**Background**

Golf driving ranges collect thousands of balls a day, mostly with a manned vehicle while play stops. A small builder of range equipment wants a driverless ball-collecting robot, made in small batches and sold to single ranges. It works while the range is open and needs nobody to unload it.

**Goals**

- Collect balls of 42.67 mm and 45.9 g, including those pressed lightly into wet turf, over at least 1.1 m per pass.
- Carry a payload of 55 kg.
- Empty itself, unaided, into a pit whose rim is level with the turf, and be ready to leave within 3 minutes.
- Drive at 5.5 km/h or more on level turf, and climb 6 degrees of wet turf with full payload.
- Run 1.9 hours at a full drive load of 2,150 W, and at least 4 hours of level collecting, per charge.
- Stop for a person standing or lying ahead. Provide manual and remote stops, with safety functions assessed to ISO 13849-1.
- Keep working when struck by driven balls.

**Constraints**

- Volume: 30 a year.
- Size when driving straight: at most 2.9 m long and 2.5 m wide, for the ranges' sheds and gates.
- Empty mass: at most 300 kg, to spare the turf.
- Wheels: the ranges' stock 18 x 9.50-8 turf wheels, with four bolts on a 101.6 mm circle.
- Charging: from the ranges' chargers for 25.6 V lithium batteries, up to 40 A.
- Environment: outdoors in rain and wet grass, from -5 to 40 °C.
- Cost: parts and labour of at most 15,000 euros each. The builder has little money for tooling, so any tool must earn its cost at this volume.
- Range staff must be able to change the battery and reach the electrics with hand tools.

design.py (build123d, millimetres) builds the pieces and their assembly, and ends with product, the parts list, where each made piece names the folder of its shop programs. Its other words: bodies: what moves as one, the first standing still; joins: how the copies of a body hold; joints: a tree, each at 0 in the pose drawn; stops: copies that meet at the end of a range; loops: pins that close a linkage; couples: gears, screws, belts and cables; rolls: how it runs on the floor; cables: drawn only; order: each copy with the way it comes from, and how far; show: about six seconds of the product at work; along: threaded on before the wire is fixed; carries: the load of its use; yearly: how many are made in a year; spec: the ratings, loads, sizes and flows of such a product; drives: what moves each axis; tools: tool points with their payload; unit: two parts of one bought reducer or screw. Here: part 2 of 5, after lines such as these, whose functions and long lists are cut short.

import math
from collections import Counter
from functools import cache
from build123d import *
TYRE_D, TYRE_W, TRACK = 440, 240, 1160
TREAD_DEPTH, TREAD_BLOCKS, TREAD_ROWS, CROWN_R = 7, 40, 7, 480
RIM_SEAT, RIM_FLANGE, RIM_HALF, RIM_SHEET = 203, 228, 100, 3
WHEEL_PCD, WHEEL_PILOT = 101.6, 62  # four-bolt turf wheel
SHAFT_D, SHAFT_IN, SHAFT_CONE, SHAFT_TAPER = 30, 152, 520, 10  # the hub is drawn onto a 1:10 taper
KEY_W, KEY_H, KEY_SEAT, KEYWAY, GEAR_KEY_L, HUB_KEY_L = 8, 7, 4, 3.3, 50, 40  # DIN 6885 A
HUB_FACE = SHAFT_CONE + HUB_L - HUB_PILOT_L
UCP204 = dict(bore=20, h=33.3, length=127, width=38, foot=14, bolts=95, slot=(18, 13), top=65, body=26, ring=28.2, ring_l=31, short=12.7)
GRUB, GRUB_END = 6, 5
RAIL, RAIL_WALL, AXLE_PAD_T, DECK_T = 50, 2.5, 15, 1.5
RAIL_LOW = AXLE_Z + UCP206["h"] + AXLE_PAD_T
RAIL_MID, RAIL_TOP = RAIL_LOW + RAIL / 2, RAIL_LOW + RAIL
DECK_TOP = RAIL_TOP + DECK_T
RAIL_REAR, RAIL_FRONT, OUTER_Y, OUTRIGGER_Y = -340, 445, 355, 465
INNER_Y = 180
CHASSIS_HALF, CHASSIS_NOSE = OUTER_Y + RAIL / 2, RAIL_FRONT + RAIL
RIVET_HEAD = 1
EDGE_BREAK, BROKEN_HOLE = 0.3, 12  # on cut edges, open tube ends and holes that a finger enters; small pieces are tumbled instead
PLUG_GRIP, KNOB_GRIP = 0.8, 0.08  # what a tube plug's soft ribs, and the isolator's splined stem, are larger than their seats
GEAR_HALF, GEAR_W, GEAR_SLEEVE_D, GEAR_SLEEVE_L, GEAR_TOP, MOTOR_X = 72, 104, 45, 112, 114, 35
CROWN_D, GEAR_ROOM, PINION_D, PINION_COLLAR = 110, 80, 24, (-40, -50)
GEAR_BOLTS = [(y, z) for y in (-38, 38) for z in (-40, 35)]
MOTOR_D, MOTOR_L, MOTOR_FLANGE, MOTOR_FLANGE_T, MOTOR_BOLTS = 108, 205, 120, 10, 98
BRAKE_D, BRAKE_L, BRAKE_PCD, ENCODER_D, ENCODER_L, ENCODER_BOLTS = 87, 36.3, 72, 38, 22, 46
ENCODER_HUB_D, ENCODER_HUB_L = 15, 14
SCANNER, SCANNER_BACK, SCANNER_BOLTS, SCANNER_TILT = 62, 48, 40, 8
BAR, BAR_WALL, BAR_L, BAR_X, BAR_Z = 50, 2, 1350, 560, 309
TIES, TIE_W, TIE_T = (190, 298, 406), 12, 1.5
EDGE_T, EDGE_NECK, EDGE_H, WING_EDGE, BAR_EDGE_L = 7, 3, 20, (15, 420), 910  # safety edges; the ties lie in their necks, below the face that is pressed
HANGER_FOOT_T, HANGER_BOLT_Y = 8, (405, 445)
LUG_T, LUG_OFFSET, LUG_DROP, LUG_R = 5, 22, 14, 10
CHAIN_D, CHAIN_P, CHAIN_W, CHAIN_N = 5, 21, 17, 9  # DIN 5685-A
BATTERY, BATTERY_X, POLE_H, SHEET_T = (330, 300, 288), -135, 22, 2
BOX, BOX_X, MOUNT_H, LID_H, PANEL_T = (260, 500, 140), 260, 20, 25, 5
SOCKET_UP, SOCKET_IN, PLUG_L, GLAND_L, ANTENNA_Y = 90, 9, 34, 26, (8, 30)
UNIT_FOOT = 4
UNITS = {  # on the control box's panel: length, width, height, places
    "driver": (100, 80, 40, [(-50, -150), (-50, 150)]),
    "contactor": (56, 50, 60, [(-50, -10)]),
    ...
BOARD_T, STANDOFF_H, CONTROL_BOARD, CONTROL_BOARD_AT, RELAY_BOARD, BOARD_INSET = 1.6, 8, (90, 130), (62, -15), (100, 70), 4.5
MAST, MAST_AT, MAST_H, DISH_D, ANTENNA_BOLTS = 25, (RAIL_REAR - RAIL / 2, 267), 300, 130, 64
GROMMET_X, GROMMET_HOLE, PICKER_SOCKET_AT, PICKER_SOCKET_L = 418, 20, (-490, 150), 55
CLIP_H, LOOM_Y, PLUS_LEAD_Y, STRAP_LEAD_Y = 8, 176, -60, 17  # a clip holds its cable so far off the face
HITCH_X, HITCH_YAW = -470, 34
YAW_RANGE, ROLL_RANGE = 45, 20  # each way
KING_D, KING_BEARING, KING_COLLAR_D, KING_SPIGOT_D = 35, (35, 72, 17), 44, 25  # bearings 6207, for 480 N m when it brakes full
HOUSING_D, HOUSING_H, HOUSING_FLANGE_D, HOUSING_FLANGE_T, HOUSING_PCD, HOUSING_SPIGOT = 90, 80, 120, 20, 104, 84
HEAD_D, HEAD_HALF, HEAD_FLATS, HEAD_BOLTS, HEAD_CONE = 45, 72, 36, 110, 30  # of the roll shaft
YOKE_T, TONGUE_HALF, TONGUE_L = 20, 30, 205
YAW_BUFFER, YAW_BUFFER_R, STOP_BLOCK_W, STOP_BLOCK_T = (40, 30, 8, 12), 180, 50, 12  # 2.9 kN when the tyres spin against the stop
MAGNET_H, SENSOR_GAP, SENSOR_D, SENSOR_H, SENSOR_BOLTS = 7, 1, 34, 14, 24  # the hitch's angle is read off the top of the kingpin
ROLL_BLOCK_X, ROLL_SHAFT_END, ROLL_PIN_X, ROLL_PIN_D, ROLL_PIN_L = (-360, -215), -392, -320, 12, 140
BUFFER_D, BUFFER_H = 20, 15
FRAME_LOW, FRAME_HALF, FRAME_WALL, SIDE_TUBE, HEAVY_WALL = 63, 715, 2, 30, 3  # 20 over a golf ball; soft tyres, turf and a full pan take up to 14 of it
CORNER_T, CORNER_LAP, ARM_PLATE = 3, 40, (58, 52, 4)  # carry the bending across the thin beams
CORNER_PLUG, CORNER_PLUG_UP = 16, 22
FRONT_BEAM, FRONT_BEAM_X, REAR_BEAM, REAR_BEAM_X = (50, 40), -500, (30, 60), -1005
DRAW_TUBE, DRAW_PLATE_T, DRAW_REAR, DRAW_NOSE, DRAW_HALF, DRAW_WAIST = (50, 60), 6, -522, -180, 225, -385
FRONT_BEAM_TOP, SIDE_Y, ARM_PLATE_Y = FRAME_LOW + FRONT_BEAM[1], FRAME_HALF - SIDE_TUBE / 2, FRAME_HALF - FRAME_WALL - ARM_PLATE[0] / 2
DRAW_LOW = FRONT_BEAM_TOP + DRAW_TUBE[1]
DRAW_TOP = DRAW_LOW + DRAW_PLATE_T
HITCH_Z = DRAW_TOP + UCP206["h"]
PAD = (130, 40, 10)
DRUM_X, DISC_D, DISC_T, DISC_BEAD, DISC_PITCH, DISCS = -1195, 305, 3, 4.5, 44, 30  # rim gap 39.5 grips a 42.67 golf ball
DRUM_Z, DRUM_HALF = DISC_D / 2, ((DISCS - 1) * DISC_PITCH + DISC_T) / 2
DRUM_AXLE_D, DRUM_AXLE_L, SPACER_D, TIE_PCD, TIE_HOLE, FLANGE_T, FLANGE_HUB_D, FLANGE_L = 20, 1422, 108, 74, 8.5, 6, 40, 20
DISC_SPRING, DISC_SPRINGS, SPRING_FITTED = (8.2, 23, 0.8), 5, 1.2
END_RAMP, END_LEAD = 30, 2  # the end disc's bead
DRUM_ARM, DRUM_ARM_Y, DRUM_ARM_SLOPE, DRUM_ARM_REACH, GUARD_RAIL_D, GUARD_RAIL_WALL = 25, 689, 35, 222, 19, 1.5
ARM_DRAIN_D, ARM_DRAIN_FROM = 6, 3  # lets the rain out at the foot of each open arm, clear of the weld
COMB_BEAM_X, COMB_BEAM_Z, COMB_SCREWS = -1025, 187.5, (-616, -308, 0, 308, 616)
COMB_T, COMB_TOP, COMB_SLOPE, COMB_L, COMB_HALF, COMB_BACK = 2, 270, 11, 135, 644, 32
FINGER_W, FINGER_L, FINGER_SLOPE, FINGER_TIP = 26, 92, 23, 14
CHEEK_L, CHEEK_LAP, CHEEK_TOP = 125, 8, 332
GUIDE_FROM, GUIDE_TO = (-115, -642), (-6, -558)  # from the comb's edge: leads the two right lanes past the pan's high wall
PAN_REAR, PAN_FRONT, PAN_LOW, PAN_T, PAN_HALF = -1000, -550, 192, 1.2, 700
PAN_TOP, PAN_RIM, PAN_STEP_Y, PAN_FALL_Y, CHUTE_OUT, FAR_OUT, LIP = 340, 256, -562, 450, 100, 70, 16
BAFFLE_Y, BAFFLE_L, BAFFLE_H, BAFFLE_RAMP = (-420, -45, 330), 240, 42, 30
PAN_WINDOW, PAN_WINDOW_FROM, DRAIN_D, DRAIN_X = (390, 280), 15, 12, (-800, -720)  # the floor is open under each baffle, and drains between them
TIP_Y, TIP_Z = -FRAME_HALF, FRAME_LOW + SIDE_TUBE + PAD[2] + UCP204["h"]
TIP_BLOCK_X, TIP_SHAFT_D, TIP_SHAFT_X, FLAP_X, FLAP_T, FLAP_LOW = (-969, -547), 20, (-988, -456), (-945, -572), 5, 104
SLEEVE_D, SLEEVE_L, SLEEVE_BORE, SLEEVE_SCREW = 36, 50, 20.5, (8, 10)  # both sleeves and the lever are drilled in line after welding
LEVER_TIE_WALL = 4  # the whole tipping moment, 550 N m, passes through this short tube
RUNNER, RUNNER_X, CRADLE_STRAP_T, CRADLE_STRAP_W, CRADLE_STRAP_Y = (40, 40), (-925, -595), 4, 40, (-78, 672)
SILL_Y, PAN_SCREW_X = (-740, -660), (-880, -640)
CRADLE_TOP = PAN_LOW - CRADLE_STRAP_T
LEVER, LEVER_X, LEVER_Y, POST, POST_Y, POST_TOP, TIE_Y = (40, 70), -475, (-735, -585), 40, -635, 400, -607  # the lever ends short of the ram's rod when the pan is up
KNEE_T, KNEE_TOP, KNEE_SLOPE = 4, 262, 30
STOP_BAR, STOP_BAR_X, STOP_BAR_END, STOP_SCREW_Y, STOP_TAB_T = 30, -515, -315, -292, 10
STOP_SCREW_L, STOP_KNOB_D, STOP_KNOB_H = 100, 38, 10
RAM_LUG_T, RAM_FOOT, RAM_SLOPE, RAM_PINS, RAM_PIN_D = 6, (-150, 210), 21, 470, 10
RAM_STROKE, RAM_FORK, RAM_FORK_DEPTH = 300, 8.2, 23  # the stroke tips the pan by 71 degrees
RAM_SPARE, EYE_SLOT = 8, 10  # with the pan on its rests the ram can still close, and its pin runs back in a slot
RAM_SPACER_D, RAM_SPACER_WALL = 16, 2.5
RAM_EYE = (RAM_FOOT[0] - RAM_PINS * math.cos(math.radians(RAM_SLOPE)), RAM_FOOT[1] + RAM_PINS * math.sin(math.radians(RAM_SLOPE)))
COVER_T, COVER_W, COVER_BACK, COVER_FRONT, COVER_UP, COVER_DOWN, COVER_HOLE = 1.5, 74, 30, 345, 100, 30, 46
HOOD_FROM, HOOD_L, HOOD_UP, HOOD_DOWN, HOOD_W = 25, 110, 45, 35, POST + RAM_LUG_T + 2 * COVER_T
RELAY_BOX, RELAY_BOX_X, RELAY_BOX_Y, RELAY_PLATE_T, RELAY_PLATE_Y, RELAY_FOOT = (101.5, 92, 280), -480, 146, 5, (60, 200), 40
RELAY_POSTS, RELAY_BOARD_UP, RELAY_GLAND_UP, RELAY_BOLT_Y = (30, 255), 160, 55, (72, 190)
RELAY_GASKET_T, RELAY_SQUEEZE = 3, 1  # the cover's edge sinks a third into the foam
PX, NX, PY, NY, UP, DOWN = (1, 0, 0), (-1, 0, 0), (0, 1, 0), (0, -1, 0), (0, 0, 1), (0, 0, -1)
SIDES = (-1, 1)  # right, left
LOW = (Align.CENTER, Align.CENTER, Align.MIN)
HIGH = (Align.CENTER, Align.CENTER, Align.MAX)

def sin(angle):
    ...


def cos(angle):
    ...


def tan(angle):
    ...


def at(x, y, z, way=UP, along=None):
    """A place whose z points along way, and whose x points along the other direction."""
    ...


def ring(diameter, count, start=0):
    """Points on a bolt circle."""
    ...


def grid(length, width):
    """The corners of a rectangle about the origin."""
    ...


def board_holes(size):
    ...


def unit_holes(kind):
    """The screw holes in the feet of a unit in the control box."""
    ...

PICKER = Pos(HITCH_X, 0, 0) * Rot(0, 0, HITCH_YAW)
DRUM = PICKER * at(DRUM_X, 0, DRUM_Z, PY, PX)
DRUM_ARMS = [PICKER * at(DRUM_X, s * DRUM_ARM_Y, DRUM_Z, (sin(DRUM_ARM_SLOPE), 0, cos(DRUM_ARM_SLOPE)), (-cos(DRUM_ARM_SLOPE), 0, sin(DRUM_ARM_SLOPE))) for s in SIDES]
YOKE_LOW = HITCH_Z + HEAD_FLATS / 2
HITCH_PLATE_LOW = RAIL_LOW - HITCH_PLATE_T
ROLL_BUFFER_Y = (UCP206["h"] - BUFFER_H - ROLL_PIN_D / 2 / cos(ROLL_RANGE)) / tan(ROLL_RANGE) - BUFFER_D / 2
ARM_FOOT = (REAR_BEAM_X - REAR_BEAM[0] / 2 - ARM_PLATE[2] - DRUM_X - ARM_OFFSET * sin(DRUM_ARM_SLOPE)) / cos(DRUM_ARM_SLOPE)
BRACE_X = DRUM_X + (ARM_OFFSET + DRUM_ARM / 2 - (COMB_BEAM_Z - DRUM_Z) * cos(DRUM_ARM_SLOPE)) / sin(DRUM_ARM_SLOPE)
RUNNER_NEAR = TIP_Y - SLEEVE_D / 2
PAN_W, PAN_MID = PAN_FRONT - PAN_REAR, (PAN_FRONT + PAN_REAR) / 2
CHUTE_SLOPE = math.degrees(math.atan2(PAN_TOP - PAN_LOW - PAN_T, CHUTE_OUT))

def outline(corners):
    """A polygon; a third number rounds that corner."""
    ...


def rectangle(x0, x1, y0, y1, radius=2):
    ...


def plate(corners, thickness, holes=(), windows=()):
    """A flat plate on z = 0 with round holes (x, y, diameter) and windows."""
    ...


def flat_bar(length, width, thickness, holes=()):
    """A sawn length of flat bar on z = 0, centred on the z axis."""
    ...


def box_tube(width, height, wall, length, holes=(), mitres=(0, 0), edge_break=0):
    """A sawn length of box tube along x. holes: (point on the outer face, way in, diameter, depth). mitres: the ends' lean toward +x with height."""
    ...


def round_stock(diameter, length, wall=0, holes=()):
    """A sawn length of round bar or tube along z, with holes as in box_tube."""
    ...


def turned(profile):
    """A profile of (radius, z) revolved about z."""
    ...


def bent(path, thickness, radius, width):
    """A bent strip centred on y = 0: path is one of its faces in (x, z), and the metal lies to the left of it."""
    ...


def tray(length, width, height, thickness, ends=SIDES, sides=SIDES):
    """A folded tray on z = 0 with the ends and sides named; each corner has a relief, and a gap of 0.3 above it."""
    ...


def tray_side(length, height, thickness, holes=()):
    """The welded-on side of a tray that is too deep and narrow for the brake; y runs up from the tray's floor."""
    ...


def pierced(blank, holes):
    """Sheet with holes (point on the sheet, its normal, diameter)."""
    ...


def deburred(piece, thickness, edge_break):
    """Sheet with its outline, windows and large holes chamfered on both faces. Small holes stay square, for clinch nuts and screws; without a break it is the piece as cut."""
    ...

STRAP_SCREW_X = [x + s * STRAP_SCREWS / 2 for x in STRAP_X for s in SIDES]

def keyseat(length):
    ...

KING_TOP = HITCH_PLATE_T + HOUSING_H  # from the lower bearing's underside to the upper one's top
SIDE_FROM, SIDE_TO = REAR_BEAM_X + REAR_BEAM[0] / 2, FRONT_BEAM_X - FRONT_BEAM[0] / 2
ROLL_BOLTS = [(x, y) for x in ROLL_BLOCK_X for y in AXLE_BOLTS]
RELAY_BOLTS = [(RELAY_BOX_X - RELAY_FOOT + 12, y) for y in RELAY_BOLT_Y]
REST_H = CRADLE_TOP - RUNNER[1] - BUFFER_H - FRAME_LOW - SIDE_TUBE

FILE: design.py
def make_front_beam():
    return box_tube(*FRONT_BEAM, HEAVY_WALL, 2 * FRAME_HALF)


def make_rear_beam():
    return box_tube(*REAR_BEAM, FRAME_WALL, 2 * FRAME_HALF)


def make_side_tube():
    return box_tube(SIDE_TUBE, SIDE_TUBE, HEAVY_WALL, SIDE_TO - SIDE_FROM)


def corner_plate(beam, toward, holes=()):
    """Caps a beam and laps onto the side tube; its hole drains the beam."""
    x, lap, lap_top = toward * beam[0] / 2, toward * (beam[0] / 2 + CORNER_LAP), SIDE_TUBE - 4
    return plate([(-x, 0, 3), (lap, 0, 3), (lap, lap_top, 3), (x, lap_top, 1.5), (x, beam[1], 3), (-x, beam[1], 3)], CORNER_T, [(0, 6.5, 5), *holes])


def make_front_corner_plate():
    return corner_plate(FRONT_BEAM, -1, [(0, CORNER_PLUG_UP, CORNER_PLUG)])


def make_rear_corner_plate():
    return corner_plate(REAR_BEAM, 1)


def make_arm_plate():
    width, height, thickness = ARM_PLATE
    return plate(rectangle(-width / 2, width / 2, 0, height, 3), thickness)


def make_block_pad():
    return flat_bar(*PAD, [(s * UCP204["bolts"] / 2, 0, 10) for s in SIDES])


def make_drum_arm():
    tips = [((ARM_FOOT + s * UCP204["bolts"] / 2, 0, -DRUM_ARM / 2), UP, 11, 2 * HEAVY_WALL) for s in SIDES]  # for the tips of the bearing bolts
    drain = ((ARM_DRAIN_FROM, 0, -DRUM_ARM / 2), UP, ARM_DRAIN_D, 2 * HEAVY_WALL)
    return box_tube(DRUM_ARM, DRUM_ARM, HEAVY_WALL, ARM_FOOT + DRUM_ARM_REACH, [*tips, drain], (DRUM_ARM_SLOPE, 0), edge_break=EDGE_BREAK)


def make_arm_brace():
    return box_tube(DRUM_ARM, DRUM_ARM, FRAME_WALL, COMB_BEAM_X - DRUM_ARM / 2 - BRACE_X, mitres=(DRUM_ARM_SLOPE - 90, 0))


def make_comb_beam():
    half = DRUM_ARM_Y + DRUM_ARM / 2
    return box_tube(DRUM_ARM, DRUM_ARM, FRAME_WALL, 2 * half, [((half + y, -DRUM_ARM / 2, 0), PY, 9, 2 * FRAME_WALL) for y in COMB_SCREWS], edge_break=EDGE_BREAK)


def make_guard_rail():
    return round_stock(GUARD_RAIL_D, 2 * DRUM_ARM_Y - DRUM_ARM, GUARD_RAIL_WALL)


def make_draw_tube():
    return box_tube(*DRAW_TUBE, RAIL_WALL, DRAW_NOSE - DRAW_REAR - 10, edge_break=EDGE_BREAK)


def make_draw_plate(edge_break=EDGE_BREAK):
    side = [(DRAW_REAR, DRAW_HALF, 5), (DRAW_WAIST + 5, DRAW_HALF, 30), (DRAW_WAIST + 100, 130, 60), (DRAW_NOSE, 92, 20)]
    holes = [(*p, 15.5) for p in ROLL_BOLTS] + [(ROLL_PIN_X, s * ROLL_BUFFER_Y, 6) for s in SIDES] + [(*p, 6) for p in RELAY_BOLTS]
    return deburred(plate([(x, -y, r) for x, y, r in side] + side[::-1], DRAW_PLATE_T, holes), DRAW_PLATE_T, edge_break)


def make_draw_gusset():
    return plate([(DRAW_REAR + 4, FRONT_BEAM_TOP), (FRONT_BEAM_X + FRONT_BEAM[0] / 2, FRONT_BEAM_TOP), (DRAW_WAIST - 10, DRAW_LOW - 6), (DRAW_WAIST - 10, DRAW_LOW), (DRAW_REAR + 4, DRAW_LOW)], LUG_T)


def make_draw_cheek():
    """Takes the hitch's moment from the draw tube round the front beam."""
    face, top, low = FRONT_BEAM_X + FRONT_BEAM[0] / 2, DRAW_LOW - 15, FRAME_LOW + 5
    return plate([(DRAW_REAR + 4, FRONT_BEAM_TOP), (face, FRONT_BEAM_TOP), (face, low), (face + 10, low, 5), (DRAW_WAIST, FRONT_BEAM_TOP + 10, 10), (DRAW_WAIST, top, 10), (DRAW_REAR + 4, top, 5)], LUG_T)


def make_ram_lug():
    low = DRAW_TOP - RAM_FOOT[1]
    return plate([(-11, low), (55, low), (55, low + 6), (6, 11, 10), (-11, 11, 10)], RAM_LUG_T, [(0, 0, RAM_PIN_D + 0.2)])


def make_rest_post():
    with BuildPart() as post:
        Cylinder(BUFFER_D / 2, REST_H, align=LOW)
        with Locations((0, 0, REST_H)):
            Hole(3, 18)
    return post.part


# ---- Drum and comb
def disc_section(bead=DISC_BEAD):
    """Half of the disc's section: web, rim bead, spacer ring and hub, with half a degree of draft or more."""
    r, swell, spacer, bore, top = DISC_D / 2, (bead - DISC_T) / 2, SPACER_D / 2, DRUM_AXLE_D / 2 + 0.15, DISC_T
    return [(bore, 0), (r - 14, 0), (r - 9, -swell), (r, -swell, 2), (r, top + swell, 2), (r - 9, top + swell), (r - 14, top), (spacer, top, 1), (spacer - 0.4, DISC_PITCH), (spacer - 2.4, DISC_PITCH), (spacer - 2.8, top, 1),
            (bore + 2.6, top, 1), (bore + 2.4, 15), (bore + 0.2, 15)]


def make_picking_disc():  # disc springs on the tie rods keep the stack tight, and the left flange slides with it
    with BuildPart() as disc:
        add(turned(disc_section()))
        with Locations(*ring(TIE_PCD, 3)):
            Hole(TIE_HOLE / 2)
    return disc.part


def end_disc_section():
    """Flat outside; toward its neighbour it has the same bead as the others, with a lead-in for the ball."""
    r, swell, bore = DISC_D / 2, (DISC_BEAD - DISC_T) / 2, DRUM_AXLE_D / 2 + 0.2
    top = DISC_T + swell
    return [(bore, 0), (r, 0), (r, top - END_LEAD * tan(END_RAMP)), (r - END_LEAD, top), (r - 9, top), (r - 9 - swell / tan(END_RAMP), DISC_T), (bore, DISC_T)]


def make_end_disc():
    with BuildPart() as disc:
        add(turned(end_disc_section()))
        with Locations(*ring(TIE_PCD, 3)):
            Hole(TIE_HOLE / 2)
    return disc.part


def drum_flange_profile():
    bore, rim, hub = DRUM_AXLE_D / 2 + 0.03, SPACER_D / 2, FLANGE_HUB_D / 2
    return [(bore, 0.5), (bore + 0.5, 0), (rim - 0.5, 0), (rim, 0.5), (rim, FLANGE_T - 0.5), (rim - 0.5, FLANGE_T), (hub, FLANGE_T), (hub, FLANGE_L - 1), (hub - 1, FLANGE_L), (bore + 0.5, FLANGE_L), (bore, FLANGE_L - 0.5)]


SET_SCREW_Z = (FLANGE_T + FLANGE_L) / 2


def make_drum_flange():
    with BuildPart() as flange:
        add(turned(drum_flange_profile()))
        with Locations(*ring(TIE_PCD, 3)):
            Hole(4.5)
        with Locations(at(0, 0, SET_SCREW_Z, NX)):
            Cylinder(3, FLANGE_HUB_D, align=LOW, mode=Mode.SUBTRACT)
    return flange.part


def plain_shaft_profile(diameter, length):
    r = diameter / 2
    return [(0, 0), (r - 1, 0), (r, 1), (r, length - 1), (r - 1, length), (0, length)]


def make_drum_axle():
    return turned(plain_shaft_profile(DRUM_AXLE_D, DRUM_AXLE_L))


def make_comb(edge_break=EDGE_BREAK):
    crest, low = (-COMB_L * cos(COMB_SLOPE), COMB_L * sin(COMB_SLOPE)), COMB_BEAM_Z - COMB_TOP
    tip = (crest[0] - FINGER_L * cos(FINGER_SLOPE), crest[1] - FINGER_L * sin(FINGER_SLOPE))
    gap, flare = (DISC_PITCH - FINGER_W) / 2, (DISC_PITCH - FINGER_TIP) / 2
    with BuildPart() as comb:
        add(pierced(bent([(0, low - 12), (0, 0), crest, tip], COMB_T, COMB_T, 2 * COMB_HALF), [((0, y, low), PX, 7) for y in COMB_SCREWS]))
        with BuildSketch(Plane(at(0, 0, 0, (sin(COMB_SLOPE), 0, cos(COMB_SLOPE)), (cos(COMB_SLOPE), 0, -sin(COMB_SLOPE))))):
            with GridLocations(0, DISC_PITCH, 1, DISCS):  # a slot for each disc
                add(outline([(-COMB_L - FINGER_L, -gap), (-COMB_BACK, -gap, 4), (-COMB_BACK, gap, 4), (-COMB_L - FINGER_L, gap)]))
        extrude(amount=FINGER_L, both=True, mode=Mode.SUBTRACT)
        with BuildSketch(Plane(at(tip[0], 0, tip[1], (-sin(FINGER_SLOPE), 0, cos(FINGER_SLOPE)), (cos(FINGER_SLOPE), 0, sin(FINGER_SLOPE))))):
            with GridLocations(0, DISC_PITCH, 1, DISCS):  # the fingers taper to their tips
                add(outline([(-1, -flare), (0, -flare), (30, -gap), (30, gap), (0, flare), (-1, flare)]))
        extrude(amount=5, both=True, mode=Mode.SUBTRACT)
    return deburred(comb.part, COMB_T, edge_break)


def make_comb_cheek():
    low = COMB_TOP - CHEEK_LAP
    return plate([(-CHEEK_L, low + CHEEK_L * tan(COMB_SLOPE), 5), (0, low, 3), (0, CHEEK_TOP - 12, 12), (-CHEEK_L, CHEEK_TOP, 8)], COMB_T)


def make_comb_guide():
    length, low = math.dist(GUIDE_FROM, GUIDE_TO), [COMB_TOP - x * tan(COMB_SLOPE) for x in (GUIDE_FROM[0], GUIDE_TO[0])]
    return plate([(0, low[0]), (length, low[1]), (length, CHEEK_TOP - 14, 8), (0, CHEEK_TOP - 2, 3)], COMB_T)


# ---- Pan and cradle
PAN_SCREWS = [(x, y) for x in PAN_SCREW_X for y in (SILL_Y[1] - 14, *CRADLE_STRAP_Y)]
DRAINS = [(x, y) for x in DRAIN_X for y in (SILL_Y[1] + 20, BAFFLE_Y[0] - 30, BAFFLE_Y[2] - 30, *CRADLE_STRAP_Y)]


def make_pan(edge_break=EDGE_BREAK):
    top, rim, near, far, foot = PAN_TOP - PAN_LOW, PAN_RIM - PAN_LOW, -PAN_HALF - 4, PAN_HALF + 4, 3 * PAN_T
    chute = [(near - CHUTE_OUT + 2, top, 1), (near, foot), (near, -1), (far, -1), (far, foot), (far + FAR_OUT - 3, rim, 1)]
    walls = {-1: chute + [(PAN_STEP_Y, rim, 6), (PAN_STEP_Y, top, 4)], 1: chute + [(PAN_FALL_Y, top, 50)]}
    with BuildPart() as sides:
        for s, wall in walls.items():
            with BuildSketch(Plane.YZ):
                add(outline(wall))
            extrude(amount=s * PAN_W)
    with BuildPart() as pan:
        add(bent([(-PAN_W / 2, top + 5), (-PAN_W / 2, 0), (PAN_W / 2, 0), (PAN_W / 2, top + 5)], PAN_T, PAN_T, 2 * (PAN_HALF + CHUTE_OUT + 10)))
        add(sides.part, mode=Mode.INTERSECT)
        with Locations(*[(x - PAN_MID, y, 0) for x, y in PAN_SCREWS]):
            Hole(3.5)
        with BuildSketch():
            with Locations(*[(0, y + PAN_WINDOW_FROM + PAN_WINDOW[1] / 2) for y in BAFFLE_Y]):
                RectangleRounded(*PAN_WINDOW, 20)
            with Locations(*[(x - PAN_MID, y) for x, y in DRAINS]):
                Circle(DRAIN_D / 2)
        extrude(amount=PAN_T, mode=Mode.SUBTRACT)
    return deburred(pan.part, PAN_T, edge_break)


def make_chute(edge_break=EDGE_BREAK):
    length = math.hypot(CHUTE_OUT, PAN_TOP - PAN_LOW - PAN_T)
    with BuildPart() as chute:
        add(bent([(0, 0), (length, 0), (length + LIP * cos(CHUTE_SLOPE), -LIP * sin(CHUTE_SLOPE))], PAN_T, PAN_T, PAN_W - 2 * PAN_T))
        chamfer(chute.edges().filter_by(Axis.Z).group_by(Axis.X)[0], 2.5)  # clears the pan's bends
    return deburred(chute.part, PAN_T, edge_break)


def make_pan_end(edge_break=EDGE_BREAK):
    length, half = math.hypot(FAR_OUT, PAN_RIM - PAN_LOW - PAN_T) - 2, PAN_W / 2 - PAN_T
    return deburred(plate([(0, 2.5 - half), (2.5, -half), (length, -half), (length, half), (2.5, half), (0, half - 2.5)], PAN_T), PAN_T, edge_break)


def make_baffle(edge_break=EDGE_BREAK):
    ramp = BAFFLE_H / tan(BAFFLE_RAMP)
    with BuildPart() as baffle:
        add(bent([(0, 0), (0, BAFFLE_H), (BAFFLE_L, BAFFLE_H), (BAFFLE_L + ramp, 0)], PAN_T, PAN_T, PAN_W - 2 * PAN_T - 6))
        with BuildSketch(Plane.XY.offset(BAFFLE_H)):  # drains for grit, narrower than a ball
            with Locations((BAFFLE_L / 2, 150)):
                SlotOverall(95, 38, rotation=90)
            with Locations((BAFFLE_L / 2 - 10, -10)):
                SlotOverall(100, 38, rotation=-40)
        extrude(amount=2 * PAN_T, both=True, mode=Mode.SUBTRACT)
    return deburred(baffle.part, PAN_T, edge_break)


def make_runner():
    return box_tube(*RUNNER, FRAME_WALL, FRAME_HALF - RUNNER_NEAR, edge_break=EDGE_BREAK)


def make_runner_tie():
    return box_tube(*RUNNER, FRAME_WALL, RUNNER_X[1] - RUNNER_X[0] - RUNNER[0])


def make_lever_tie():
    return box_tube(*RUNNER, LEVER_TIE_WALL, LEVER_X - LEVER[0] / 2 - RUNNER_X[1] - RUNNER[0] / 2)


def make_cradle_strap():
    return flat_bar(PAN_W - 20, CRADLE_STRAP_W, CRADLE_STRAP_T, [(x - PAN_MID, 0, 7) for x in PAN_SCREW_X] + [(x - PAN_MID, 0, DRAIN_D) for x in DRAIN_X])


def make_sill(edge_break=EDGE_BREAK):
    return deburred(plate(rectangle(PAN_REAR, LEVER_X + LEVER[0] / 2 + 5, *SILL_Y, 3), CRADLE_STRAP_T, [(x, y, 7) for x, y in PAN_SCREWS if y < SILL_Y[1]]), CRADLE_STRAP_T, edge_break)


def make_hinge_plate(edge_break=EDGE_BREAK):
    return deburred(plate(rectangle(*FLAP_X, FLAP_LOW, CRADLE_TOP), FLAP_T), FLAP_T, edge_break)


TIP_SHAFT_L = TIP_SHAFT_X[1] - TIP_SHAFT_X[0]


def make_hinge_sleeve():
    return round_stock(SLEEVE_D, SLEEVE_L, (SLEEVE_D - SLEEVE_BORE) / 2, [((SLEEVE_D / 2, 0, SLEEVE_L / 2), NX, SLEEVE_SCREW[0], SLEEVE_D / 2)])


def make_tipping_shaft():
    return turned(plain_shaft_profile(TIP_SHAFT_D, TIP_SHAFT_L))


def make_lever():
    seat = ((TIP_Y - LEVER_Y[0], LEVER[0] / 2, TIP_Z - CRADLE_TOP + LEVER[1] / 2), NY, SLEEVE_BORE, LEVER[0])
    return box_tube(*LEVER, FRAME_WALL, LEVER_Y[1] - LEVER_Y[0], [seat])


def make_lever_cap():
    return plate(rectangle(-LEVER[0] / 2, LEVER[0] / 2, -LEVER[1] / 2, LEVER[1] / 2, 1.5 * FRAME_WALL), FRAME_WALL)


def make_lever_post():
    return box_tube(POST, POST, RAIL_WALL, POST_TOP - CRADLE_TOP)


def make_knee_plate():
    rear, front = PAN_FRONT + 4, LEVER_X + LEVER[0] / 2 + 5
    return plate([(rear, PAN_LOW), (front, PAN_LOW), (front, KNEE_TOP, 3), (rear + 18, KNEE_TOP, 5), (rear, KNEE_TOP - 18, 5)], KNEE_T, [(rear + 24, KNEE_TOP - 34, 12)])


def make_knee_brace():
    return box_tube(POST, POST, RAIL_WALL, (POST_Y - POST / 2 - LEVER_Y[0]) / cos(KNEE_SLOPE), mitres=(KNEE_SLOPE, KNEE_SLOPE))


def make_eye_lug():
    back, r = POST_Y - POST / 2 + 5 - RAM_EYE[0], RAM_PIN_D / 2 + 0.1
    nose = [(along * cos(RAM_SLOPE) + up * sin(RAM_SLOPE), up * cos(RAM_SLOPE) - along * sin(RAM_SLOPE), radius) for along, up, radius in ((-10, -10, 4), (EYE_SLOT + 10, -10, 9.5), (EYE_SLOT + 10, 10, 9.5), (-8, 10, 10))]
    with BuildPart() as lug:
        with BuildSketch():
            add(outline([(back, -32, 3), (back + 32, -32, 3), *nose, (back, 16, 3)]))
            with Locations(Rot(0, 0, -RAM_SLOPE) * Pos(EYE_SLOT / 2, 0)):
                SlotCenterToCenter(EYE_SLOT, 2 * r, mode=Mode.SUBTRACT)
        extrude(amount=RAM_LUG_T, dir=UP)
    return lug.part


def make_lever_hood():
    return tray(HOOD_L, HOOD_W, HOOD_UP + HOOD_DOWN, COVER_T, ends=(1,), sides=(1,))


def make_lever_hood_side():
    return tray_side(HOOD_L, HOOD_UP + HOOD_DOWN, COVER_T)


def make_stop_bar():
    return box_tube(STOP_BAR, STOP_BAR, FRAME_WALL, STOP_BAR_END - TIE_Y - RUNNER[0] / 2)


def make_stop_tab():
    return flat_bar(2 * (STOP_SCREW_Y - STOP_BAR_END), STOP_BAR, STOP_TAB_T, [(0, 0, 13)])


COVER_L = COVER_BACK + COVER_FRONT


def make_ram_cover(edge_break=EDGE_BREAK):
    holes = [((COVER_BACK - COVER_L / 2, COVER_W / 2, COVER_UP), PY, RAM_PIN_D + 0.4), ((COVER_L / 2, 0, COVER_UP), PX, COVER_HOLE)]
    return deburred(pierced(tray(COVER_L, COVER_W, COVER_UP + COVER_DOWN, COVER_T, ends=(1,), sides=(1,)), holes), COVER_T, edge_break)


def make_ram_cover_side(edge_break=EDGE_BREAK):
    return deburred(tray_side(COVER_L, COVER_UP + COVER_DOWN, COVER_T, [(COVER_BACK - COVER_L / 2, COVER_UP, RAM_PIN_D + 0.4)]), COVER_T, edge_break)


def make_ram_spacer():
    return round_stock(RAM_SPACER_D, COVER_W / 2 - COVER_T - 14.3, RAM_SPACER_WALL)


# ---- Relay box
def make_relay_plate():
    width, mid = RELAY_PLATE_Y[1] - RELAY_PLATE_Y[0], sum(RELAY_PLATE_Y) / 2
    blank = bent([(-RELAY_FOOT, 0), (0, 0), (0, RELAY_BOX[2] + 6)], RELAY_PLATE_T, 1.5 * RELAY_PLATE_T, width)
    y = RELAY_BOX_Y - mid
    holes = [((x - RELAY_BOX_X, across - mid, 0), UP, 6.6) for x, across in RELAY_BOLTS] + [((0, y, z), PX, 6.6) for z in RELAY_POSTS]
    holes += [((0, y + dy, RELAY_BOARD_UP + dz), PX, 3) for dz, dy in board_holes(RELAY_BOARD)] + [((0, y + s * 20, RELAY_GLAND_UP), PX, 20.4) for s in SIDES]
    return pierced(blank, holes)


RELAY_COVER_MID = RELAY_BOX[2] / 2 + 2


def make_relay_cover(edge_break=EDGE_BREAK):  # open below, where it drains; its two upper corners are welded shut, and the beads left out
    depth = RELAY_BOX[0] - RELAY_GASKET_T + RELAY_SQUEEZE
    cover = pierced(tray(RELAY_BOX[2], RELAY_BOX[1], depth, COVER_T, ends=(1,)), [((z - RELAY_COVER_MID, 0, 0), UP, 6.6) for z in RELAY_POSTS])
    return deburred(cover, COVER_T, edge_break)


def make_relay_gasket():
    low, top, half, width = 3 * RELAY_PLATE_T, RELAY_BOX[2] + 5, RELAY_BOX[1] / 2 + 3, 10
    side = [(low, half, 1), (top, half, 3)], [(top - width, half - width, 2), (low, half - width, 1)]
    return plate([*side[0], *[(x, -y, r) for x, y, r in side[0][::-1] + side[1][::-1]], *side[1]], RELAY_GASKET_T)


# ---- Bought parts: fasteners
HEXAGON = {3: 5.5, 4: 7, 6: 10, 8: 13, 10: 16, 12: 18, 14: 21, 16: 24, 24: 36}
PITCH = {3: 0.5, 4: 0.7, 6: 1, 8: 1.25, 10: 1.5, 12: 1.75, 14: 2, 16: 2, 24: 3}
WASHERS = {6: (6.4, 12, 1.6), 8: (8.4, 16, 1.6), 10: (10.5, 20, 2), 12: (13, 24, 2.5), 14: (15, 28, 2.5)}


@cache
def screw(kind, size, length):
    """A hexagon, flange, socket cap or button head screw."""
    with BuildPart() as part:
        Cylinder(size / 2, length, align=HIGH)
        chamfer(part.edges().sort_by(Axis.Z)[0], 0.1 * size)
        if kind in ("hexagon", "flange"):
            with BuildSketch():
                RegularPolygon(HEXAGON[size] / 2, 6, major_radius=False)
            extrude(amount=size if kind == "flange" else 0.64 * size)
            if kind == "flange":
                Cylinder(1.1 * size + 0.4, 0.18 * size, align=LOW)
        else:
            top = size if kind == "cap" else 0.55 * size
            Cylinder((0.75 * size + 0.5) if kind == "cap" else (0.75 * size + 0.75), top, align=LOW)
            fillet(part.edges().sort_by(Axis.Z)[-1], 0.1 * size if kind == "cap" else 0.4 * size)
            with BuildSketch(Plane.XY.offset(top)):
                RegularPolygon(0.4 * size if kind == "cap" else 0.32 * size, 6, major_radius=False)
            extrude(amount=-top / 2, mode=Mode.SUBTRACT)
    return part.part


@cache
def nut(size, height, flats=None):
    with BuildPart() as part:
        with BuildSketch():
            RegularPolygon((flats or HEXAGON[size]) / 2, 6, major_radius=False)
            Circle(size / 2, mode=Mode.SUBTRACT)
        extrude(amount=height)
    return part.part


@cache
def sleeve(bore, outside, length):
    """A washer, a bearing's ring or a spacer."""
    return round_stock(outside, length, (outside - bore) / 2)


@cache
def rivet_nut():
    return turned([(3.2, RIVET_HEAD), (6.5, RIVET_HEAD), (6.5, 0), (4.5, 0), (4.5, -13.9), (3, -13.9), (3, -5), (3.2, -5)])


@cache
def clinch_nut(size, shank, body, height):
    return turned([(size / 2, -0.9), (shank / 2, -0.9), (shank / 2, 0), (body / 2, 0), (body / 2, height), (size / 2, height)])


@cache
def standoff(size, length, stud=0):
    with BuildPart() as part:
        with BuildSketch():
            RegularPolygon(HEXAGON[size] / 2, 6, major_radius=False)
        extrude(amount=length)
        if stud:
            Cylinder(size / 2, stud, align=HIGH)
        else:
            Cylinder(size / 2, 3 * size, align=LOW, mode=Mode.SUBTRACT)
        with Locations((0, 0, length)):
            Hole(size / 2, min(length - 1.5, 3 * size))
    return part.part


@cache
def parallel_key(length):
    with BuildPart() as key:
        extrude(keyseat(length), KEY_H)
    return key.part

@cache
def clevis_pin(grip):
    r = RAM_PIN_D / 2
    return turned([(0, 3), (7, 3), (7.5, 2.5), (7.5, 0), (r, 0), (r, -grip), (4, -grip), (4, -grip - 1.05), (r, -grip - 1.05), (r, -grip - 3), (r - 1, -grip - 4), (0, -grip - 4)])


@cache
def e_clip():
    with BuildPart() as clip:
        add(sleeve(8, 16, 1))
        Box(10, 6.5, 1, align=(Align.MIN, Align.CENTER, Align.MIN), mode=Mode.SUBTRACT)
    return clip.part


@cache
def buffer(diameter=BUFFER_D, height=BUFFER_H, stud=6, length=10):
    return turned([(0, -length), (stud / 2, -length), (stud / 2, 0), (diameter / 2, 0), (diameter / 2, height), (0, height)])


@cache
def disc_springs():
    """In series, pressed to their fitted height."""
    bore, rim, t = DISC_SPRING[0] / 2, DISC_SPRING[1] / 2, DISC_SPRING[2]
    spring = turned([(bore, SPRING_FITTED - t), (rim - 0.4, 0), (rim, 0), (rim, t), (bore + 0.4, SPRING_FITTED), (bore, SPRING_FITTED)])
    with BuildPart() as stack:
        with Locations(*[at(0, 0, (k + k % 2) * SPRING_FITTED, DOWN if k % 2 else UP) for k in range(DISC_SPRINGS)]):
            add(spring)
    return stack.part


def knob_screw():
    return turned([(0, -STOP_SCREW_L), (5, -STOP_SCREW_L), (6, 1 - STOP_SCREW_L), (6, 0), (STOP_KNOB_D / 2, 0, 2), (STOP_KNOB_D / 2, STOP_KNOB_H, 3), (0, STOP_KNOB_H)])


def hole_plug():
    r = CORNER_PLUG / 2 + PLUG_GRIP / 4
    return turned([(0, 3), (r + 3, 3, 2.5), (r + 3, 0), (r, 0), (r, -6), (r - 1, -8), (r - 2, -8), (r - 2, 0), (0, 0)])


@cache
def rubber_mount():
    return turned([(0, -10), (3, -10), (3, 0), (10, 0), (10, MOUNT_H), (3, MOUNT_H), (3, MOUNT_H - 8), (0, MOUNT_H - 8)])


@cache
def grommet(bore, hole, sheet):
    b, h, lip = bore / 2, hole / 2, hole / 2 + 1.2
    return turned([(b, -3), (lip, -3, 1.5), (lip, 0), (h, 0), (h, sheet), (lip, sheet), (lip, sheet + 3, 1.5), (b, sheet + 3)])


@cache
def cable_gland(thread):
    with BuildPart() as gland:
        add(turned([(0, -thread), (10, -thread), (10, 7), (12, 7), (12, GLAND_L, 5), (0, GLAND_L)]))
        add(nut(13, 4, 24))
        Hole(6.5)
    return gland.part


@cache
def bulkhead_socket(size):
    """Goes through a wall; its barrel has a key, and a thread for the plug's ring."""
    r = size / 2
    with BuildPart() as socket:
        add(turned([(0, -SOCKET_IN), (r, -SOCKET_IN), (r, 0), (1.35 * r, 0), (1.35 * r, 3), (r, 3), (r, 14), (0.7 * r + 0.5, 14), (0.7 * r, 13.5), (0.7 * r, 4), (0, 4)]))
        with Locations((0.7 * r, 0, 4)):
            Box(2, 1.6, 9, align=LOW)
    return socket.part


@cache
def cable_plug(size):
    r, nose = size / 2, 0.35 * size - 0.1
    with BuildPart() as plug:
        add(turned([(0, 4), (nose, 4), (nose, 14), (r, 14), (r, 6), (1.3 * r, 6), (1.3 * r, 20), (r, 22), (0.8 * r, PLUG_L), (0, PLUG_L)]))
        with Locations((0.7 * r, 0, 4)):
            Box(2.4, 1.8, 9.5, align=LOW, mode=Mode.SUBTRACT)
    return plug.part


@cache
def safety_edge(start, end, ties=()):
    """Lies along x, with a neck for each tie."""
    with BuildPart() as edge:
        with Locations((start, 0, 0)):
            Box(end - start, EDGE_H, EDGE_T, align=(Align.MIN, Align.CENTER, Align.MIN))
        fillet(edge.edges().filter_by(Axis.X).group_by(Axis.Z)[-1], 3.5)
        for x in ties:
            with Locations((x, 0, EDGE_NECK)):
                Box(TIE_W + 2, EDGE_H, EDGE_T, align=LOW, mode=Mode.SUBTRACT)
    return edge.part


@cache
def cable_clip():
    """Holds a cable that runs along x."""
    with BuildPart() as clip:
        Box(20, 20, CLIP_H - 5, align=LOW)
        with Locations(at(-2.5, 0, CLIP_H, PX)):
            add(sleeve(9.8, 13, 5))
    return clip.part


@cache
def tube_plug(width, height, wall):
    with BuildPart() as plug:
        with BuildSketch():
            RectangleRounded(width, height, 1.5 * wall)
        extrude(amount=4)
        fillet(plug.edges().group_by(Axis.Z)[-1], 1.5)
        with BuildSketch():
            RectangleRounded(width - 2 * wall - 3, height - 2 * wall - 3, 1)
        extrude(amount=-14)
        with BuildSketch(*[Plane.XY.offset(z) for z in (-5, -9, -13)]):  # ribs
            RectangleRounded(width - 2 * wall + PLUG_GRIP, height - 2 * wall + PLUG_GRIP, wall)
        extrude(amount=1.5)
        with BuildSketch():
            RectangleRounded(width - 2 * wall - 8, height - 2 * wall - 8, 1)
        extrude(amount=-14, mode=Mode.SUBTRACT)
    return plug.part


@cache
def cable_tie():
    with BuildPart() as tie:
        with BuildSketch(Plane.YZ):
            loop = [(-BAR / 2, -BAR / 2), (BAR / 2, -BAR / 2), (BAR / 2 + EDGE_NECK, -EDGE_H / 2), (BAR / 2 + EDGE_NECK, EDGE_H / 2), (BAR / 2, BAR / 2), (-BAR / 2, BAR / 2)]
            Polygon(*loop, align=None)
            offset(amount=TIE_T)
            with Locations((-BAR / 2 - 4, 0)):
                Rectangle(7, 12)
            Polygon(*loop, align=None, mode=Mode.SUBTRACT)
        extrude(amount=TIE_W / 2, both=True)
    return tie.part


@cache
def chain():
    r = (CHAIN_W - CHAIN_D) / 2
    with BuildPart() as link:
        with BuildSketch(Plane.XZ, mode=Mode.PRIVATE) as centre:
            SlotOverall(CHAIN_P + CHAIN_D, 2 * r, rotation=90)
        with BuildSketch():
            with Locations((r, 0)):
                Circle(CHAIN_D / 2)
        sweep(path=centre.sketch.wire())
    return Part([Location((0, 0, -CHAIN_P / 2 - k * (CHAIN_P - 0.02)), (0, 0, 90 * (k % 2))) * link.part.solid() for k in range(CHAIN_N)])


# ---- Bought parts: bearings, wheels and drives
def pillow_block(size):
    hub = size["top"] - size["h"]
    with BuildPart() as housing:
        with BuildSketch():
            RectangleRounded(size["length"], size["width"], 0.3 * size["width"])
            with GridLocations(size["bolts"], 0, 2, 1):
                SlotOverall(*size["slot"], mode=Mode.SUBTRACT)
        extrude(amount=size["foot"])
        with BuildSketch(Plane.XZ):
            with Locations((0, size["h"])):
                Circle(hub)
            Polygon((-1.08 * hub, 2), (1.08 * hub, 2), (hub, size["h"]), (-hub, size["h"]), align=None)
        extrude(amount=size["body"] / 2, both=True)
        with Locations(Pos(0, 0, size["h"]) * Rot(0, 30, 0)):  # grease nipple
            Cylinder(3, hub + 7, align=LOW)
        with Locations(at(0, 0, size["h"], PY)):
            Hole(size["ring"] / 2 + 0.05)
        with Locations(*[at(0, s * size["body"] / 2, size["h"], (0, s, 0)) for s in SIDES]):  # the seals lie deep
            Cylinder(0.72 * hub, 8, mode=Mode.SUBTRACT)
    return housing.part


def grub_seats(size):
    """The tops of the two grub screws that lock a pillow block's inner ring on its shaft."""
    return [Pos(0, size["short"] - size["ring_l"] + GRUB_END, size["h"]) * Rot(0, s * 60, 0) * Pos(0, 0, size["bore"] / 2 + GRUB) for s in SIDES]


def pillow_ring(size):
    with BuildPart() as part:
        with Locations(at(0, size["short"], size["h"], NY)):
            add(sleeve(size["bore"], size["ring"], size["ring_l"]))
        with Locations(*grub_seats(size)):
            Cylinder(GRUB / 2, GRUB + 2, align=HIGH, mode=Mode.SUBTRACT)
    return part.part


def tread_radius(y):
    return TYRE_D / 2 - CROWN_R + math.sqrt(CROWN_R**2 - y**2)


def turf_tyre():
    seat, flange, half, bead = RIM_SEAT / 2, RIM_FLANGE / 2, TYRE_W / 2, RIM_HALF - RIM_SHEET
    shoulder, row = half - 22, (TYRE_W - 36) / TREAD_ROWS
    with BuildPart() as tyre:
        with BuildSketch(Plane.XZ):
            with BuildLine():
                for wall in (0, 7):
                    edge = tread_radius(shoulder) - TREAD_DEPTH - wall
                    ThreePointArc((edge, wall - shoulder), (TYRE_D / 2 - TREAD_DEPTH - wall, 0), (edge, shoulder - wall))
                    for s in SIDES:
                        ThreePointArc((edge, s * (shoulder - wall)), (160, s * (half - wall)), (flange, s * (bead - 1.5 * wall)))
                        Line((flange, s * (bead - 1.5 * wall)), (seat, s * (bead - 1.5 * wall)))
                for s in SIDES:
                    Line((seat, s * bead), (seat, s * (bead - 10.5)))
            make_face()
        revolve(axis=Axis.Z)
        blocks = []
        for k in range(TREAD_ROWS):  # staggered blocks
            a, b = [(k - TREAD_ROWS / 2 + 0.5) * row + s * (row / 2 - 2.5) for s in SIDES]
            top = [TYRE_D / 2 if a < 0 < b else tread_radius(y) for y in (a, b)]
            with BuildSketch(Plane.XZ, mode=Mode.PRIVATE) as section:
                Polygon((top[0] - TREAD_DEPTH - 3, a), (top[0], a), (top[1], b), (top[1] - TREAD_DEPTH - 3, b), align=None)
            block = Solid.revolve(section.sketch.face(), 0.72 * 360 / TREAD_BLOCKS, Axis.Z)
            blocks += [Rot(0, 0, (n + 0.5 * (k % 2 == 0) - 0.36) * 360 / TREAD_BLOCKS + 0.3) * block for n in range(TREAD_BLOCKS)]
        add(blocks)
    return tyre.part


RIM_DISC = HUB_FACE - TRACK / 2


def wheel_rim():
    seat, flange, t, well = RIM_SEAT / 2, RIM_FLANGE / 2, RIM_SHEET, 88
    outer = [(well, 55), (seat, 72), (seat, RIM_HALF - t), (flange - 1, RIM_HALF - t), (flange - 1, RIM_HALF + 3), (flange - 4, RIM_HALF + 3), (flange - 6, RIM_HALF), (seat - t, RIM_HALF, 4), (seat - t, 73), (well - t, 56)]
    disc = [(well - t, RIM_DISC + 4), (WHEEL_PILOT / 2, RIM_DISC + 4), (WHEEL_PILOT / 2, RIM_DISC), (well - t, RIM_DISC)]
    with BuildPart() as rim:
        add(turned(outer + disc + [(r, -z, *rest) for r, z, *rest in outer[::-1]]))
        with Locations(*ring(WHEEL_PCD, 4, 45)):
            Hole(6.5)
    return rim.part


def gearbox_case():
    with BuildPart() as case:
        with BuildSketch(Plane.XZ):
            add(outline([(-GEAR_HALF, -GEAR_HALF, 14), (GEAR_HALF, -GEAR_HALF, 45), (GEAR_HALF, GEAR_HALF, 10), (-GEAR_HALF, GEAR_HALF, 14)]))
        extrude(amount=GEAR_W / 2, both=True)
        with Locations(*[at(0, s * GEAR_W / 2, 0, (0, s, 0)) for s in SIDES]):  # bearing covers with their lip seals
            Cylinder(45, 4)
        with Locations((MOTOR_X, 0, GEAR_HALF - 10)):
            Cylinder(35, GEAR_TOP - GEAR_HALF, align=LOW)
        with BuildSketch(Plane.XY.offset(GEAR_TOP)):
            with Locations((MOTOR_X, 0)):
                RectangleRounded(MOTOR_FLANGE, MOTOR_FLANGE, 10)
        extrude(amount=-12)
        with Locations(at(0, 0, 0, PY)):
            Hole(GEAR_SLEEVE_D / 2 + 0.1)
            Cylinder(CROWN_D / 2 + 1, GEAR_ROOM + 0.2, mode=Mode.SUBTRACT)
        with Locations((MOTOR_X, 0, GEAR_TOP)):
            CounterBoreHole(PINION_D / 2 + 0.1, 30, 3.5, GEAR_TOP)
            with Locations((0, 0, sum(PINION_COLLAR) / 2)):
                Cylinder(PINION_D / 2 + 4.1, PINION_COLLAR[0] - PINION_COLLAR[1] + 0.2, mode=Mode.SUBTRACT)
            with Locations(*grid(MOTOR_BOLTS, MOTOR_BOLTS)):
                Hole(4, 12)
        with Locations(*[at(-GEAR_HALF, y, z, NX) for y, z in GEAR_BOLTS]):
            Hole(4, 18)
    return case.part


def keyed_sleeve(bore, outside, length, key, depth):
    with BuildPart() as part:
        add(sleeve(bore, outside, length))
        Box(bore / 2 + depth, key, length, align=(Align.MIN, Align.CENTER, Align.MIN), mode=Mode.SUBTRACT)
    return part.part


def gearbox_output():
    with BuildPart() as output:
        add(keyed_sleeve(SHAFT_D, GEAR_SLEEVE_D, GEAR_SLEEVE_L, KEY_W, KEYWAY))
        with Locations((0, 0, GEAR_SLEEVE_L / 2 + PINION_D / 2 + 0.5)):  # crown wheel
            add(sleeve(GEAR_SLEEVE_D - 1, CROWN_D, 14))
        with Locations(*[(0, 0, GEAR_SLEEVE_L / 2 + s * (GEAR_ROOM / 2 - 5) - 5) for s in SIDES]):  # bearing shoulders
            add(sleeve(GEAR_SLEEVE_D - 1, GEAR_SLEEVE_D + 10, 10))
    return output.part


def gearbox_pinion():
    r, (top, foot), end = PINION_D / 2, PINION_COLLAR, -GEAR_TOP - 10
    with BuildPart() as pinion:
        add(turned([(0, end), (r, end), (r, foot), (r + 4, foot), (r + 4, top), (r, top), (r, -4), (7, -4), (7, -35), (0, -35)]))
        Box(9.3, 5, 35, align=(Align.MIN, Align.CENTER, Align.MAX), mode=Mode.SUBTRACT)
    return pinion.part


def motor_case():
    with BuildPart() as case:
        with BuildSketch():
            RectangleRounded(MOTOR_FLANGE, MOTOR_FLANGE, 10)
            with Locations(*grid(MOTOR_BOLTS, MOTOR_BOLTS)):
                Circle(4.5, mode=Mode.SUBTRACT)
        extrude(amount=MOTOR_FLANGE_T)
        add(turned([(0, -3), (29.95, -3), (29.95, 1), (MOTOR_D / 2, 1), (MOTOR_D / 2, MOTOR_L - 45), (MOTOR_D / 2 + 1.5, MOTOR_L - 45), (MOTOR_D / 2 + 1.5, MOTOR_L, 5), (0, MOTOR_L)]))
        with Locations((MOTOR_D / 2 + 5, 0, MOTOR_L - 24)):  # terminal box
            Box(24, 44, 36)
        add(turned([(0, -4), (7.1, -4), (7.1, 20), (36, 20), (36, MOTOR_L - 20), (5.6, MOTOR_L - 20), (5.6, MOTOR_L), (0, MOTOR_L)]), mode=Mode.SUBTRACT)
        with Locations(*[(x, y, MOTOR_L) for x, y in ring(BRAKE_PCD, 3, 60)]):
            Hole(2, 12)
    return case.part


def motor_armature():
    tail = MOTOR_L + BRAKE_L
    with BuildPart() as armature:
        add(turned([(0, -33), (7, -33), (7, 22), (35, 22), (35, MOTOR_L - 60), (20, MOTOR_L - 60), (20, MOTOR_L - 22), (5.5, MOTOR_L - 22), (5.5, tail - 8), (3, tail - 8), (3, tail + 16), (0, tail + 16)]))
        with Locations((6.5, 0, -20)):  # keys for the pinion and the brake's hub
            Box(5, 5, 22)
        with Locations((5, 0, MOTOR_L + 9)):
            Box(4, 4, 14)
    return armature.part


def brake_body():
    with BuildPart() as body:
        add(turned([(31, 0), (BRAKE_D / 2, 0), (BRAKE_D / 2, 11), (BRAKE_D / 2 - 1, 11), (BRAKE_D / 2 - 1, 12), (BRAKE_D / 2, 12), (BRAKE_D / 2, BRAKE_L, 2), (12.5, BRAKE_L), (12.5, 6.2), (31, 6.2)]))
        with Locations(*ring(BRAKE_PCD, 3, 60)):
            Hole(2.15)
        with Locations(*[(x, y, BRAKE_L) for x, y in ring(ENCODER_BOLTS, 2, 90)]):
            Hole(1.5, 8)
    return body.part


def brake_disc():
    with BuildPart() as disc:
        add(keyed_sleeve(11, 24, 18, 4, 1.8))
        add(sleeve(23, 60, 5.9))
    return disc.part


def encoder_hub():
    with BuildPart() as hub:
        add(sleeve(6, ENCODER_HUB_D, ENCODER_HUB_L))
        with Locations(at(0, 0, ENCODER_HUB_L / 2, PX)):  # tapped M3 for the set screw
            Cylinder(1.5, ENCODER_HUB_D / 2, align=LOW, mode=Mode.SUBTRACT)
    return hub.part


def encoder_body():
    with BuildPart() as body:
        with BuildSketch():
            SlotOverall(ENCODER_BOLTS + 10, 12, rotation=90)
        extrude(amount=2)
        Cylinder(ENCODER_D / 2, ENCODER_L, align=LOW)
        Cylinder(ENCODER_HUB_D / 2 + 0.1, ENCODER_L - 3, align=LOW, mode=Mode.SUBTRACT)
        with Locations(*ring(ENCODER_BOLTS, 2, 90)):
            Hole(1.7)
    return body.part


def ram_housing():
    mouth = RAM_PINS - RAM_SPARE - RAM_FORK_DEPTH - 3
    with BuildPart() as housing:
        with BuildSketch(Plane.XY.offset(18)):
            with Locations((-23, 0)):
                SlotCenterToCenter(46, 52)
        extrude(amount=45)
        fillet(housing.edges().group_by(Axis.Z)[0] + housing.edges().group_by(Axis.Z)[-1], 2.5)
        Box(28, 28, 20, align=LOW)
        with Locations(at(0, 0, 0, PY)):
            Cylinder(14, 28)
            Hole(RAM_PIN_D / 2 + 0.1)
        with Locations((0, 0, -2)):
            Box(40, RAM_FORK, 28, mode=Mode.SUBTRACT)
        with Locations((-46, 0, 60)):  # motor
            Cylinder(21, 95, align=LOW)
        with Locations((-41, 0, 13)):  # cable gland
            Cylinder(5, 12)
        add(turned([(12.65, 61), (19, 61), (19, mouth - 14), (20.5, mouth - 14), (20.5, mouth), (12.65, mouth)]))
    return housing.part


def ram_rod():
    with BuildPart() as rod:
        add(turned([(0, 63 + RAM_SPARE), (12.5, 63 + RAM_SPARE), (12.5, RAM_PINS + 10.5), (10.5, RAM_PINS + 12.5), (0, RAM_PINS + 12.5)]))
        with Locations(at(0, 0, RAM_PINS, PY)):
            Hole(RAM_PIN_D / 2 + 0.1)
        with Locations((0, 0, RAM_PINS)):
            Box(50, RAM_FORK, 2 * RAM_FORK_DEPTH, mode=Mode.SUBTRACT)
    return rod.part


# ---- Bought parts: electrics
POLES = [(-120, -100), (120, 100), (-120, 100)]  # on the battery's lid: plus, minus, and the charging plus of its BMS
FUSED_POLES = POLES[::2]


def battery():
    with BuildPart() as pack:
        Box(*BATTERY, align=LOW)
        fillet(pack.edges().filter_by(Axis.Z), 10)
        with Locations(*[(x, y, BATTERY[2]) for x, y in POLES]):
            Cylinder(14, POLE_H, align=LOW)
        with Locations(*[(x, y, BATTERY[2] + POLE_H) for x, y in FUSED_POLES]):
            Hole(4, 14)
    return pack.part


def battery_fuse():
    """A bar that bolts onto a pole and carries the fuse."""
    with BuildPart() as holder:
        add(plate(rectangle(-56, 13, -13, 13, 3), 6, [(0, 0, 8.4)]))
        with Locations((-43, 0, 6)):
            Box(24, 24, 26, align=LOW)
    return holder.part


def unit(kind):
    """A unit in the control box: its case, two feet and two rows of terminals."""
    length, width, height, _ = UNITS[kind]
    with BuildPart() as case:
        with BuildSketch():
            RectangleRounded(length + 24, width, 3)
            with Locations(*unit_holes(kind)):
                Circle(2.25, mode=Mode.SUBTRACT)
        extrude(amount=UNIT_FOOT)
        Box(length, width - 2, height - 8, align=LOW)
        with Locations((0, 0, height - 8)):
            with GridLocations(length - 16, 0, 2, 1):
                Box(14, width - 8, 8, align=LOW)
            if width > 60:
                with GridLocations(0, 8, 1, width // 8 - 1):  # cooling fins
                    Box(length - 36, 2, 7, align=LOW)
    return case.part


def scanner():
    with BuildPart() as part:
        Box(SCANNER, SCANNER, 20, align=LOW)
        add(turned([(0, 19), (27, 19), (25, 46, 4), (0, 46)]))
        with Locations(*[at(0, s * SCANNER_BOLTS / 2, 0, DOWN) for s in SIDES]):
            Hole(2, 8)
    return part.part


def gnss_antenna():
    with BuildPart() as part:
        add(turned([(0, 0), (48, 0), (48, 14), (36, 38, 14), (0, 38)]))
        with Locations(*[at(x, y, 0, DOWN) for x, y in ring(ANTENNA_BOLTS, 2)]):
            Hole(2, 8)
    return part.part


def radio_antenna():
    return turned([(0, -12), (6, -12), (6, 0), (14, 0), (12, 20), (5, 28), (4, 130, 3), (0, 130)])


def stop_button():
    return turned([(0, -22), (11, -22), (11, 0), (14.75, 0), (14.75, 11), (10, 11), (10, 20), (20, 20), (20, 36, 6), (0, 39)])


def reset_button():
    return turned([(0, -22), (11, -22), (11, 0), (14.75, 0), (14.75, 11, 1), (11, 11), (11, 13, 1), (0, 13)])


def angle_sensor():
    with BuildPart() as part:
        add(turned([(0, 0), (SENSOR_D / 2, 0), (SENSOR_D / 2, SENSOR_H, 2), (0, SENSOR_H)]))
        with Locations(*[at(0, s * SENSOR_BOLTS / 2, 0, DOWN) for s in SIDES]):
            Hole(1.5, 8)
    return part.part


def magnet_screw():
    with BuildPart() as part:
        add(screw("hexagon", 8, 12))
        Cylinder(5, MAGNET_H, align=LOW)
    return part.part


def stop_contacts():
    with BuildPart() as block:
        with Locations((0, 0, -15)):
            Box(30, 38, 32, align=HIGH)
            Hole(11, 7)
    return block.part


def isolator_body():
    return turned([(0, -48), (24, -48), (30, -30), (30, -SHEET_T), (11, -SHEET_T), (11, 16), (5, 16), (5, 4), (0, 4)])


def isolator_knob():
    with BuildPart() as knob:
        with Locations((0, 0, 4)):
            Cylinder(5 + KNOB_GRIP / 2, 16, align=LOW)
        with Locations((0, 0, 17)):
            Box(50, 12, 20, align=LOW)
        fillet(knob.edges().group_by(Axis.Z)[-1], 3)
    return knob.part


def charge_socket():
    return turned([(0, -32), (12, -32), (12, -18), (15, -18), (15, 0), (20, 0), (20, 4), (17, 4), (17, 22, 3), (0, 22)])


def picker_socket():
    return turned([(0, -10), (10, -10), (10, 0), (14, 0), (14, 3), (11, 3), (11, 10), (13, 10), (13, 26), (10, 28), (9, PICKER_SOCKET_L - 10), (5, PICKER_SOCKET_L), (0, PICKER_SOCKET_L)])


SPRING_STACK = DISC_SPRINGS * SPRING_FITTED
TIE_ROD_L = round(2 * (DRUM_HALF + FLANGE_T + SPRING_STACK + 11))


def tie_rod():
    return turned([(0, 0), (3.2, 0), (4, -0.8), (4, 0.8 - TIE_ROD_L), (3.2, -TIE_ROD_L), (0, -TIE_ROD_L)])


@cache
def set_screw(length, size=6):
    with BuildPart() as part:
        add(turned([(0, 0), (size / 2, 0), (size / 2, 0.1 * size - length), (0.4 * size, -length), (0, -length)]))
        with BuildSketch():
            RegularPolygon(size / 4, 6, major_radius=False)
        extrude(amount=-7 * size / 12, mode=Mode.SUBTRACT)
    return part.part


# ---- Places
def on_feet(blocks, size, lift=0):
    """The bolt seats of pillow blocks."""
    return [block * Pos(s * size["bolts"] / 2, 0, size["foot"] + lift) for block in blocks for s in SIDES]


def in_rings(blocks, size):
    return [block * seat for block in blocks for seat in grub_seats(size)]


def on_panel(kind):
    return [PANEL * Pos(x, y, 0) for x, y in UNITS[kind][3]]


AXLE_BLOCKS = [at(0, s * y, RAIL_LOW - AXLE_PAD_T, DOWN, (s * k, 0, 0)) for s in SIDES for k, y in zip(SIDES, (INNER_Y, OUTER_Y))]
ROLL_BLOCKS = [PICKER * at(x, 0, DRAW_TOP, UP, PY) for x in ROLL_BLOCK_X]
TIP_BLOCKS = [PICKER * at(x, TIP_Y, TIP_Z - UCP204["h"], UP, (0, k, 0)) for k, x in zip(SIDES, TIP_BLOCK_X)]
DRUM_BLOCKS = [arm * at(0, 0, UCP204["h"], DOWN, (-s, 0, 0)) for s, arm in zip(SIDES, DRUM_ARMS)]
FLANGES = [DRUM * at(0, 0, s * DRUM_HALF, (0, 0, s), PX) for s in SIDES]
STRAP_SEATS = [at(x, s * CHASSIS_HALF, RAIL_MID, (0, s, 0)) for s in SIDES for x in STRAP_SCREW_X]
HANGER_SEATS = [at(RAIL_FRONT + RAIL / 2, s * y, RAIL_LOW, DOWN) for s in SIDES for y in HANGER_BOLT_Y]
DISHES = [Pos(MAST_AT[0], s * MAST_AT[1], DECK_TOP + MAST_H) for s in SIDES]
KING = PICKER * Pos(0, 0, HITCH_PLATE_LOW)
KING_BEARINGS = [KING, KING * Pos(0, 0, KING_TOP - KING_BEARING[2])]
KING_CAP = Pos(HITCH_X, 0, RAIL_LOW + HOUSING_H)
YAW_STOPS = [Pos(HITCH_X, 0, 0) * Rot(0, 0, s * YAW_RANGE) * at(YAW_BUFFER_R, s * (TONGUE_HALF + YAW_BUFFER[1]), YOKE_LOW + YOKE_T / 2, (0, -s, 0), UP) for s in SIDES]
HEAD_SEATS = [PICKER * at(s * HEAD_BOLTS / 2, 0, HITCH_Z - HEAD_FLATS / 2, DOWN) for s in SIDES]
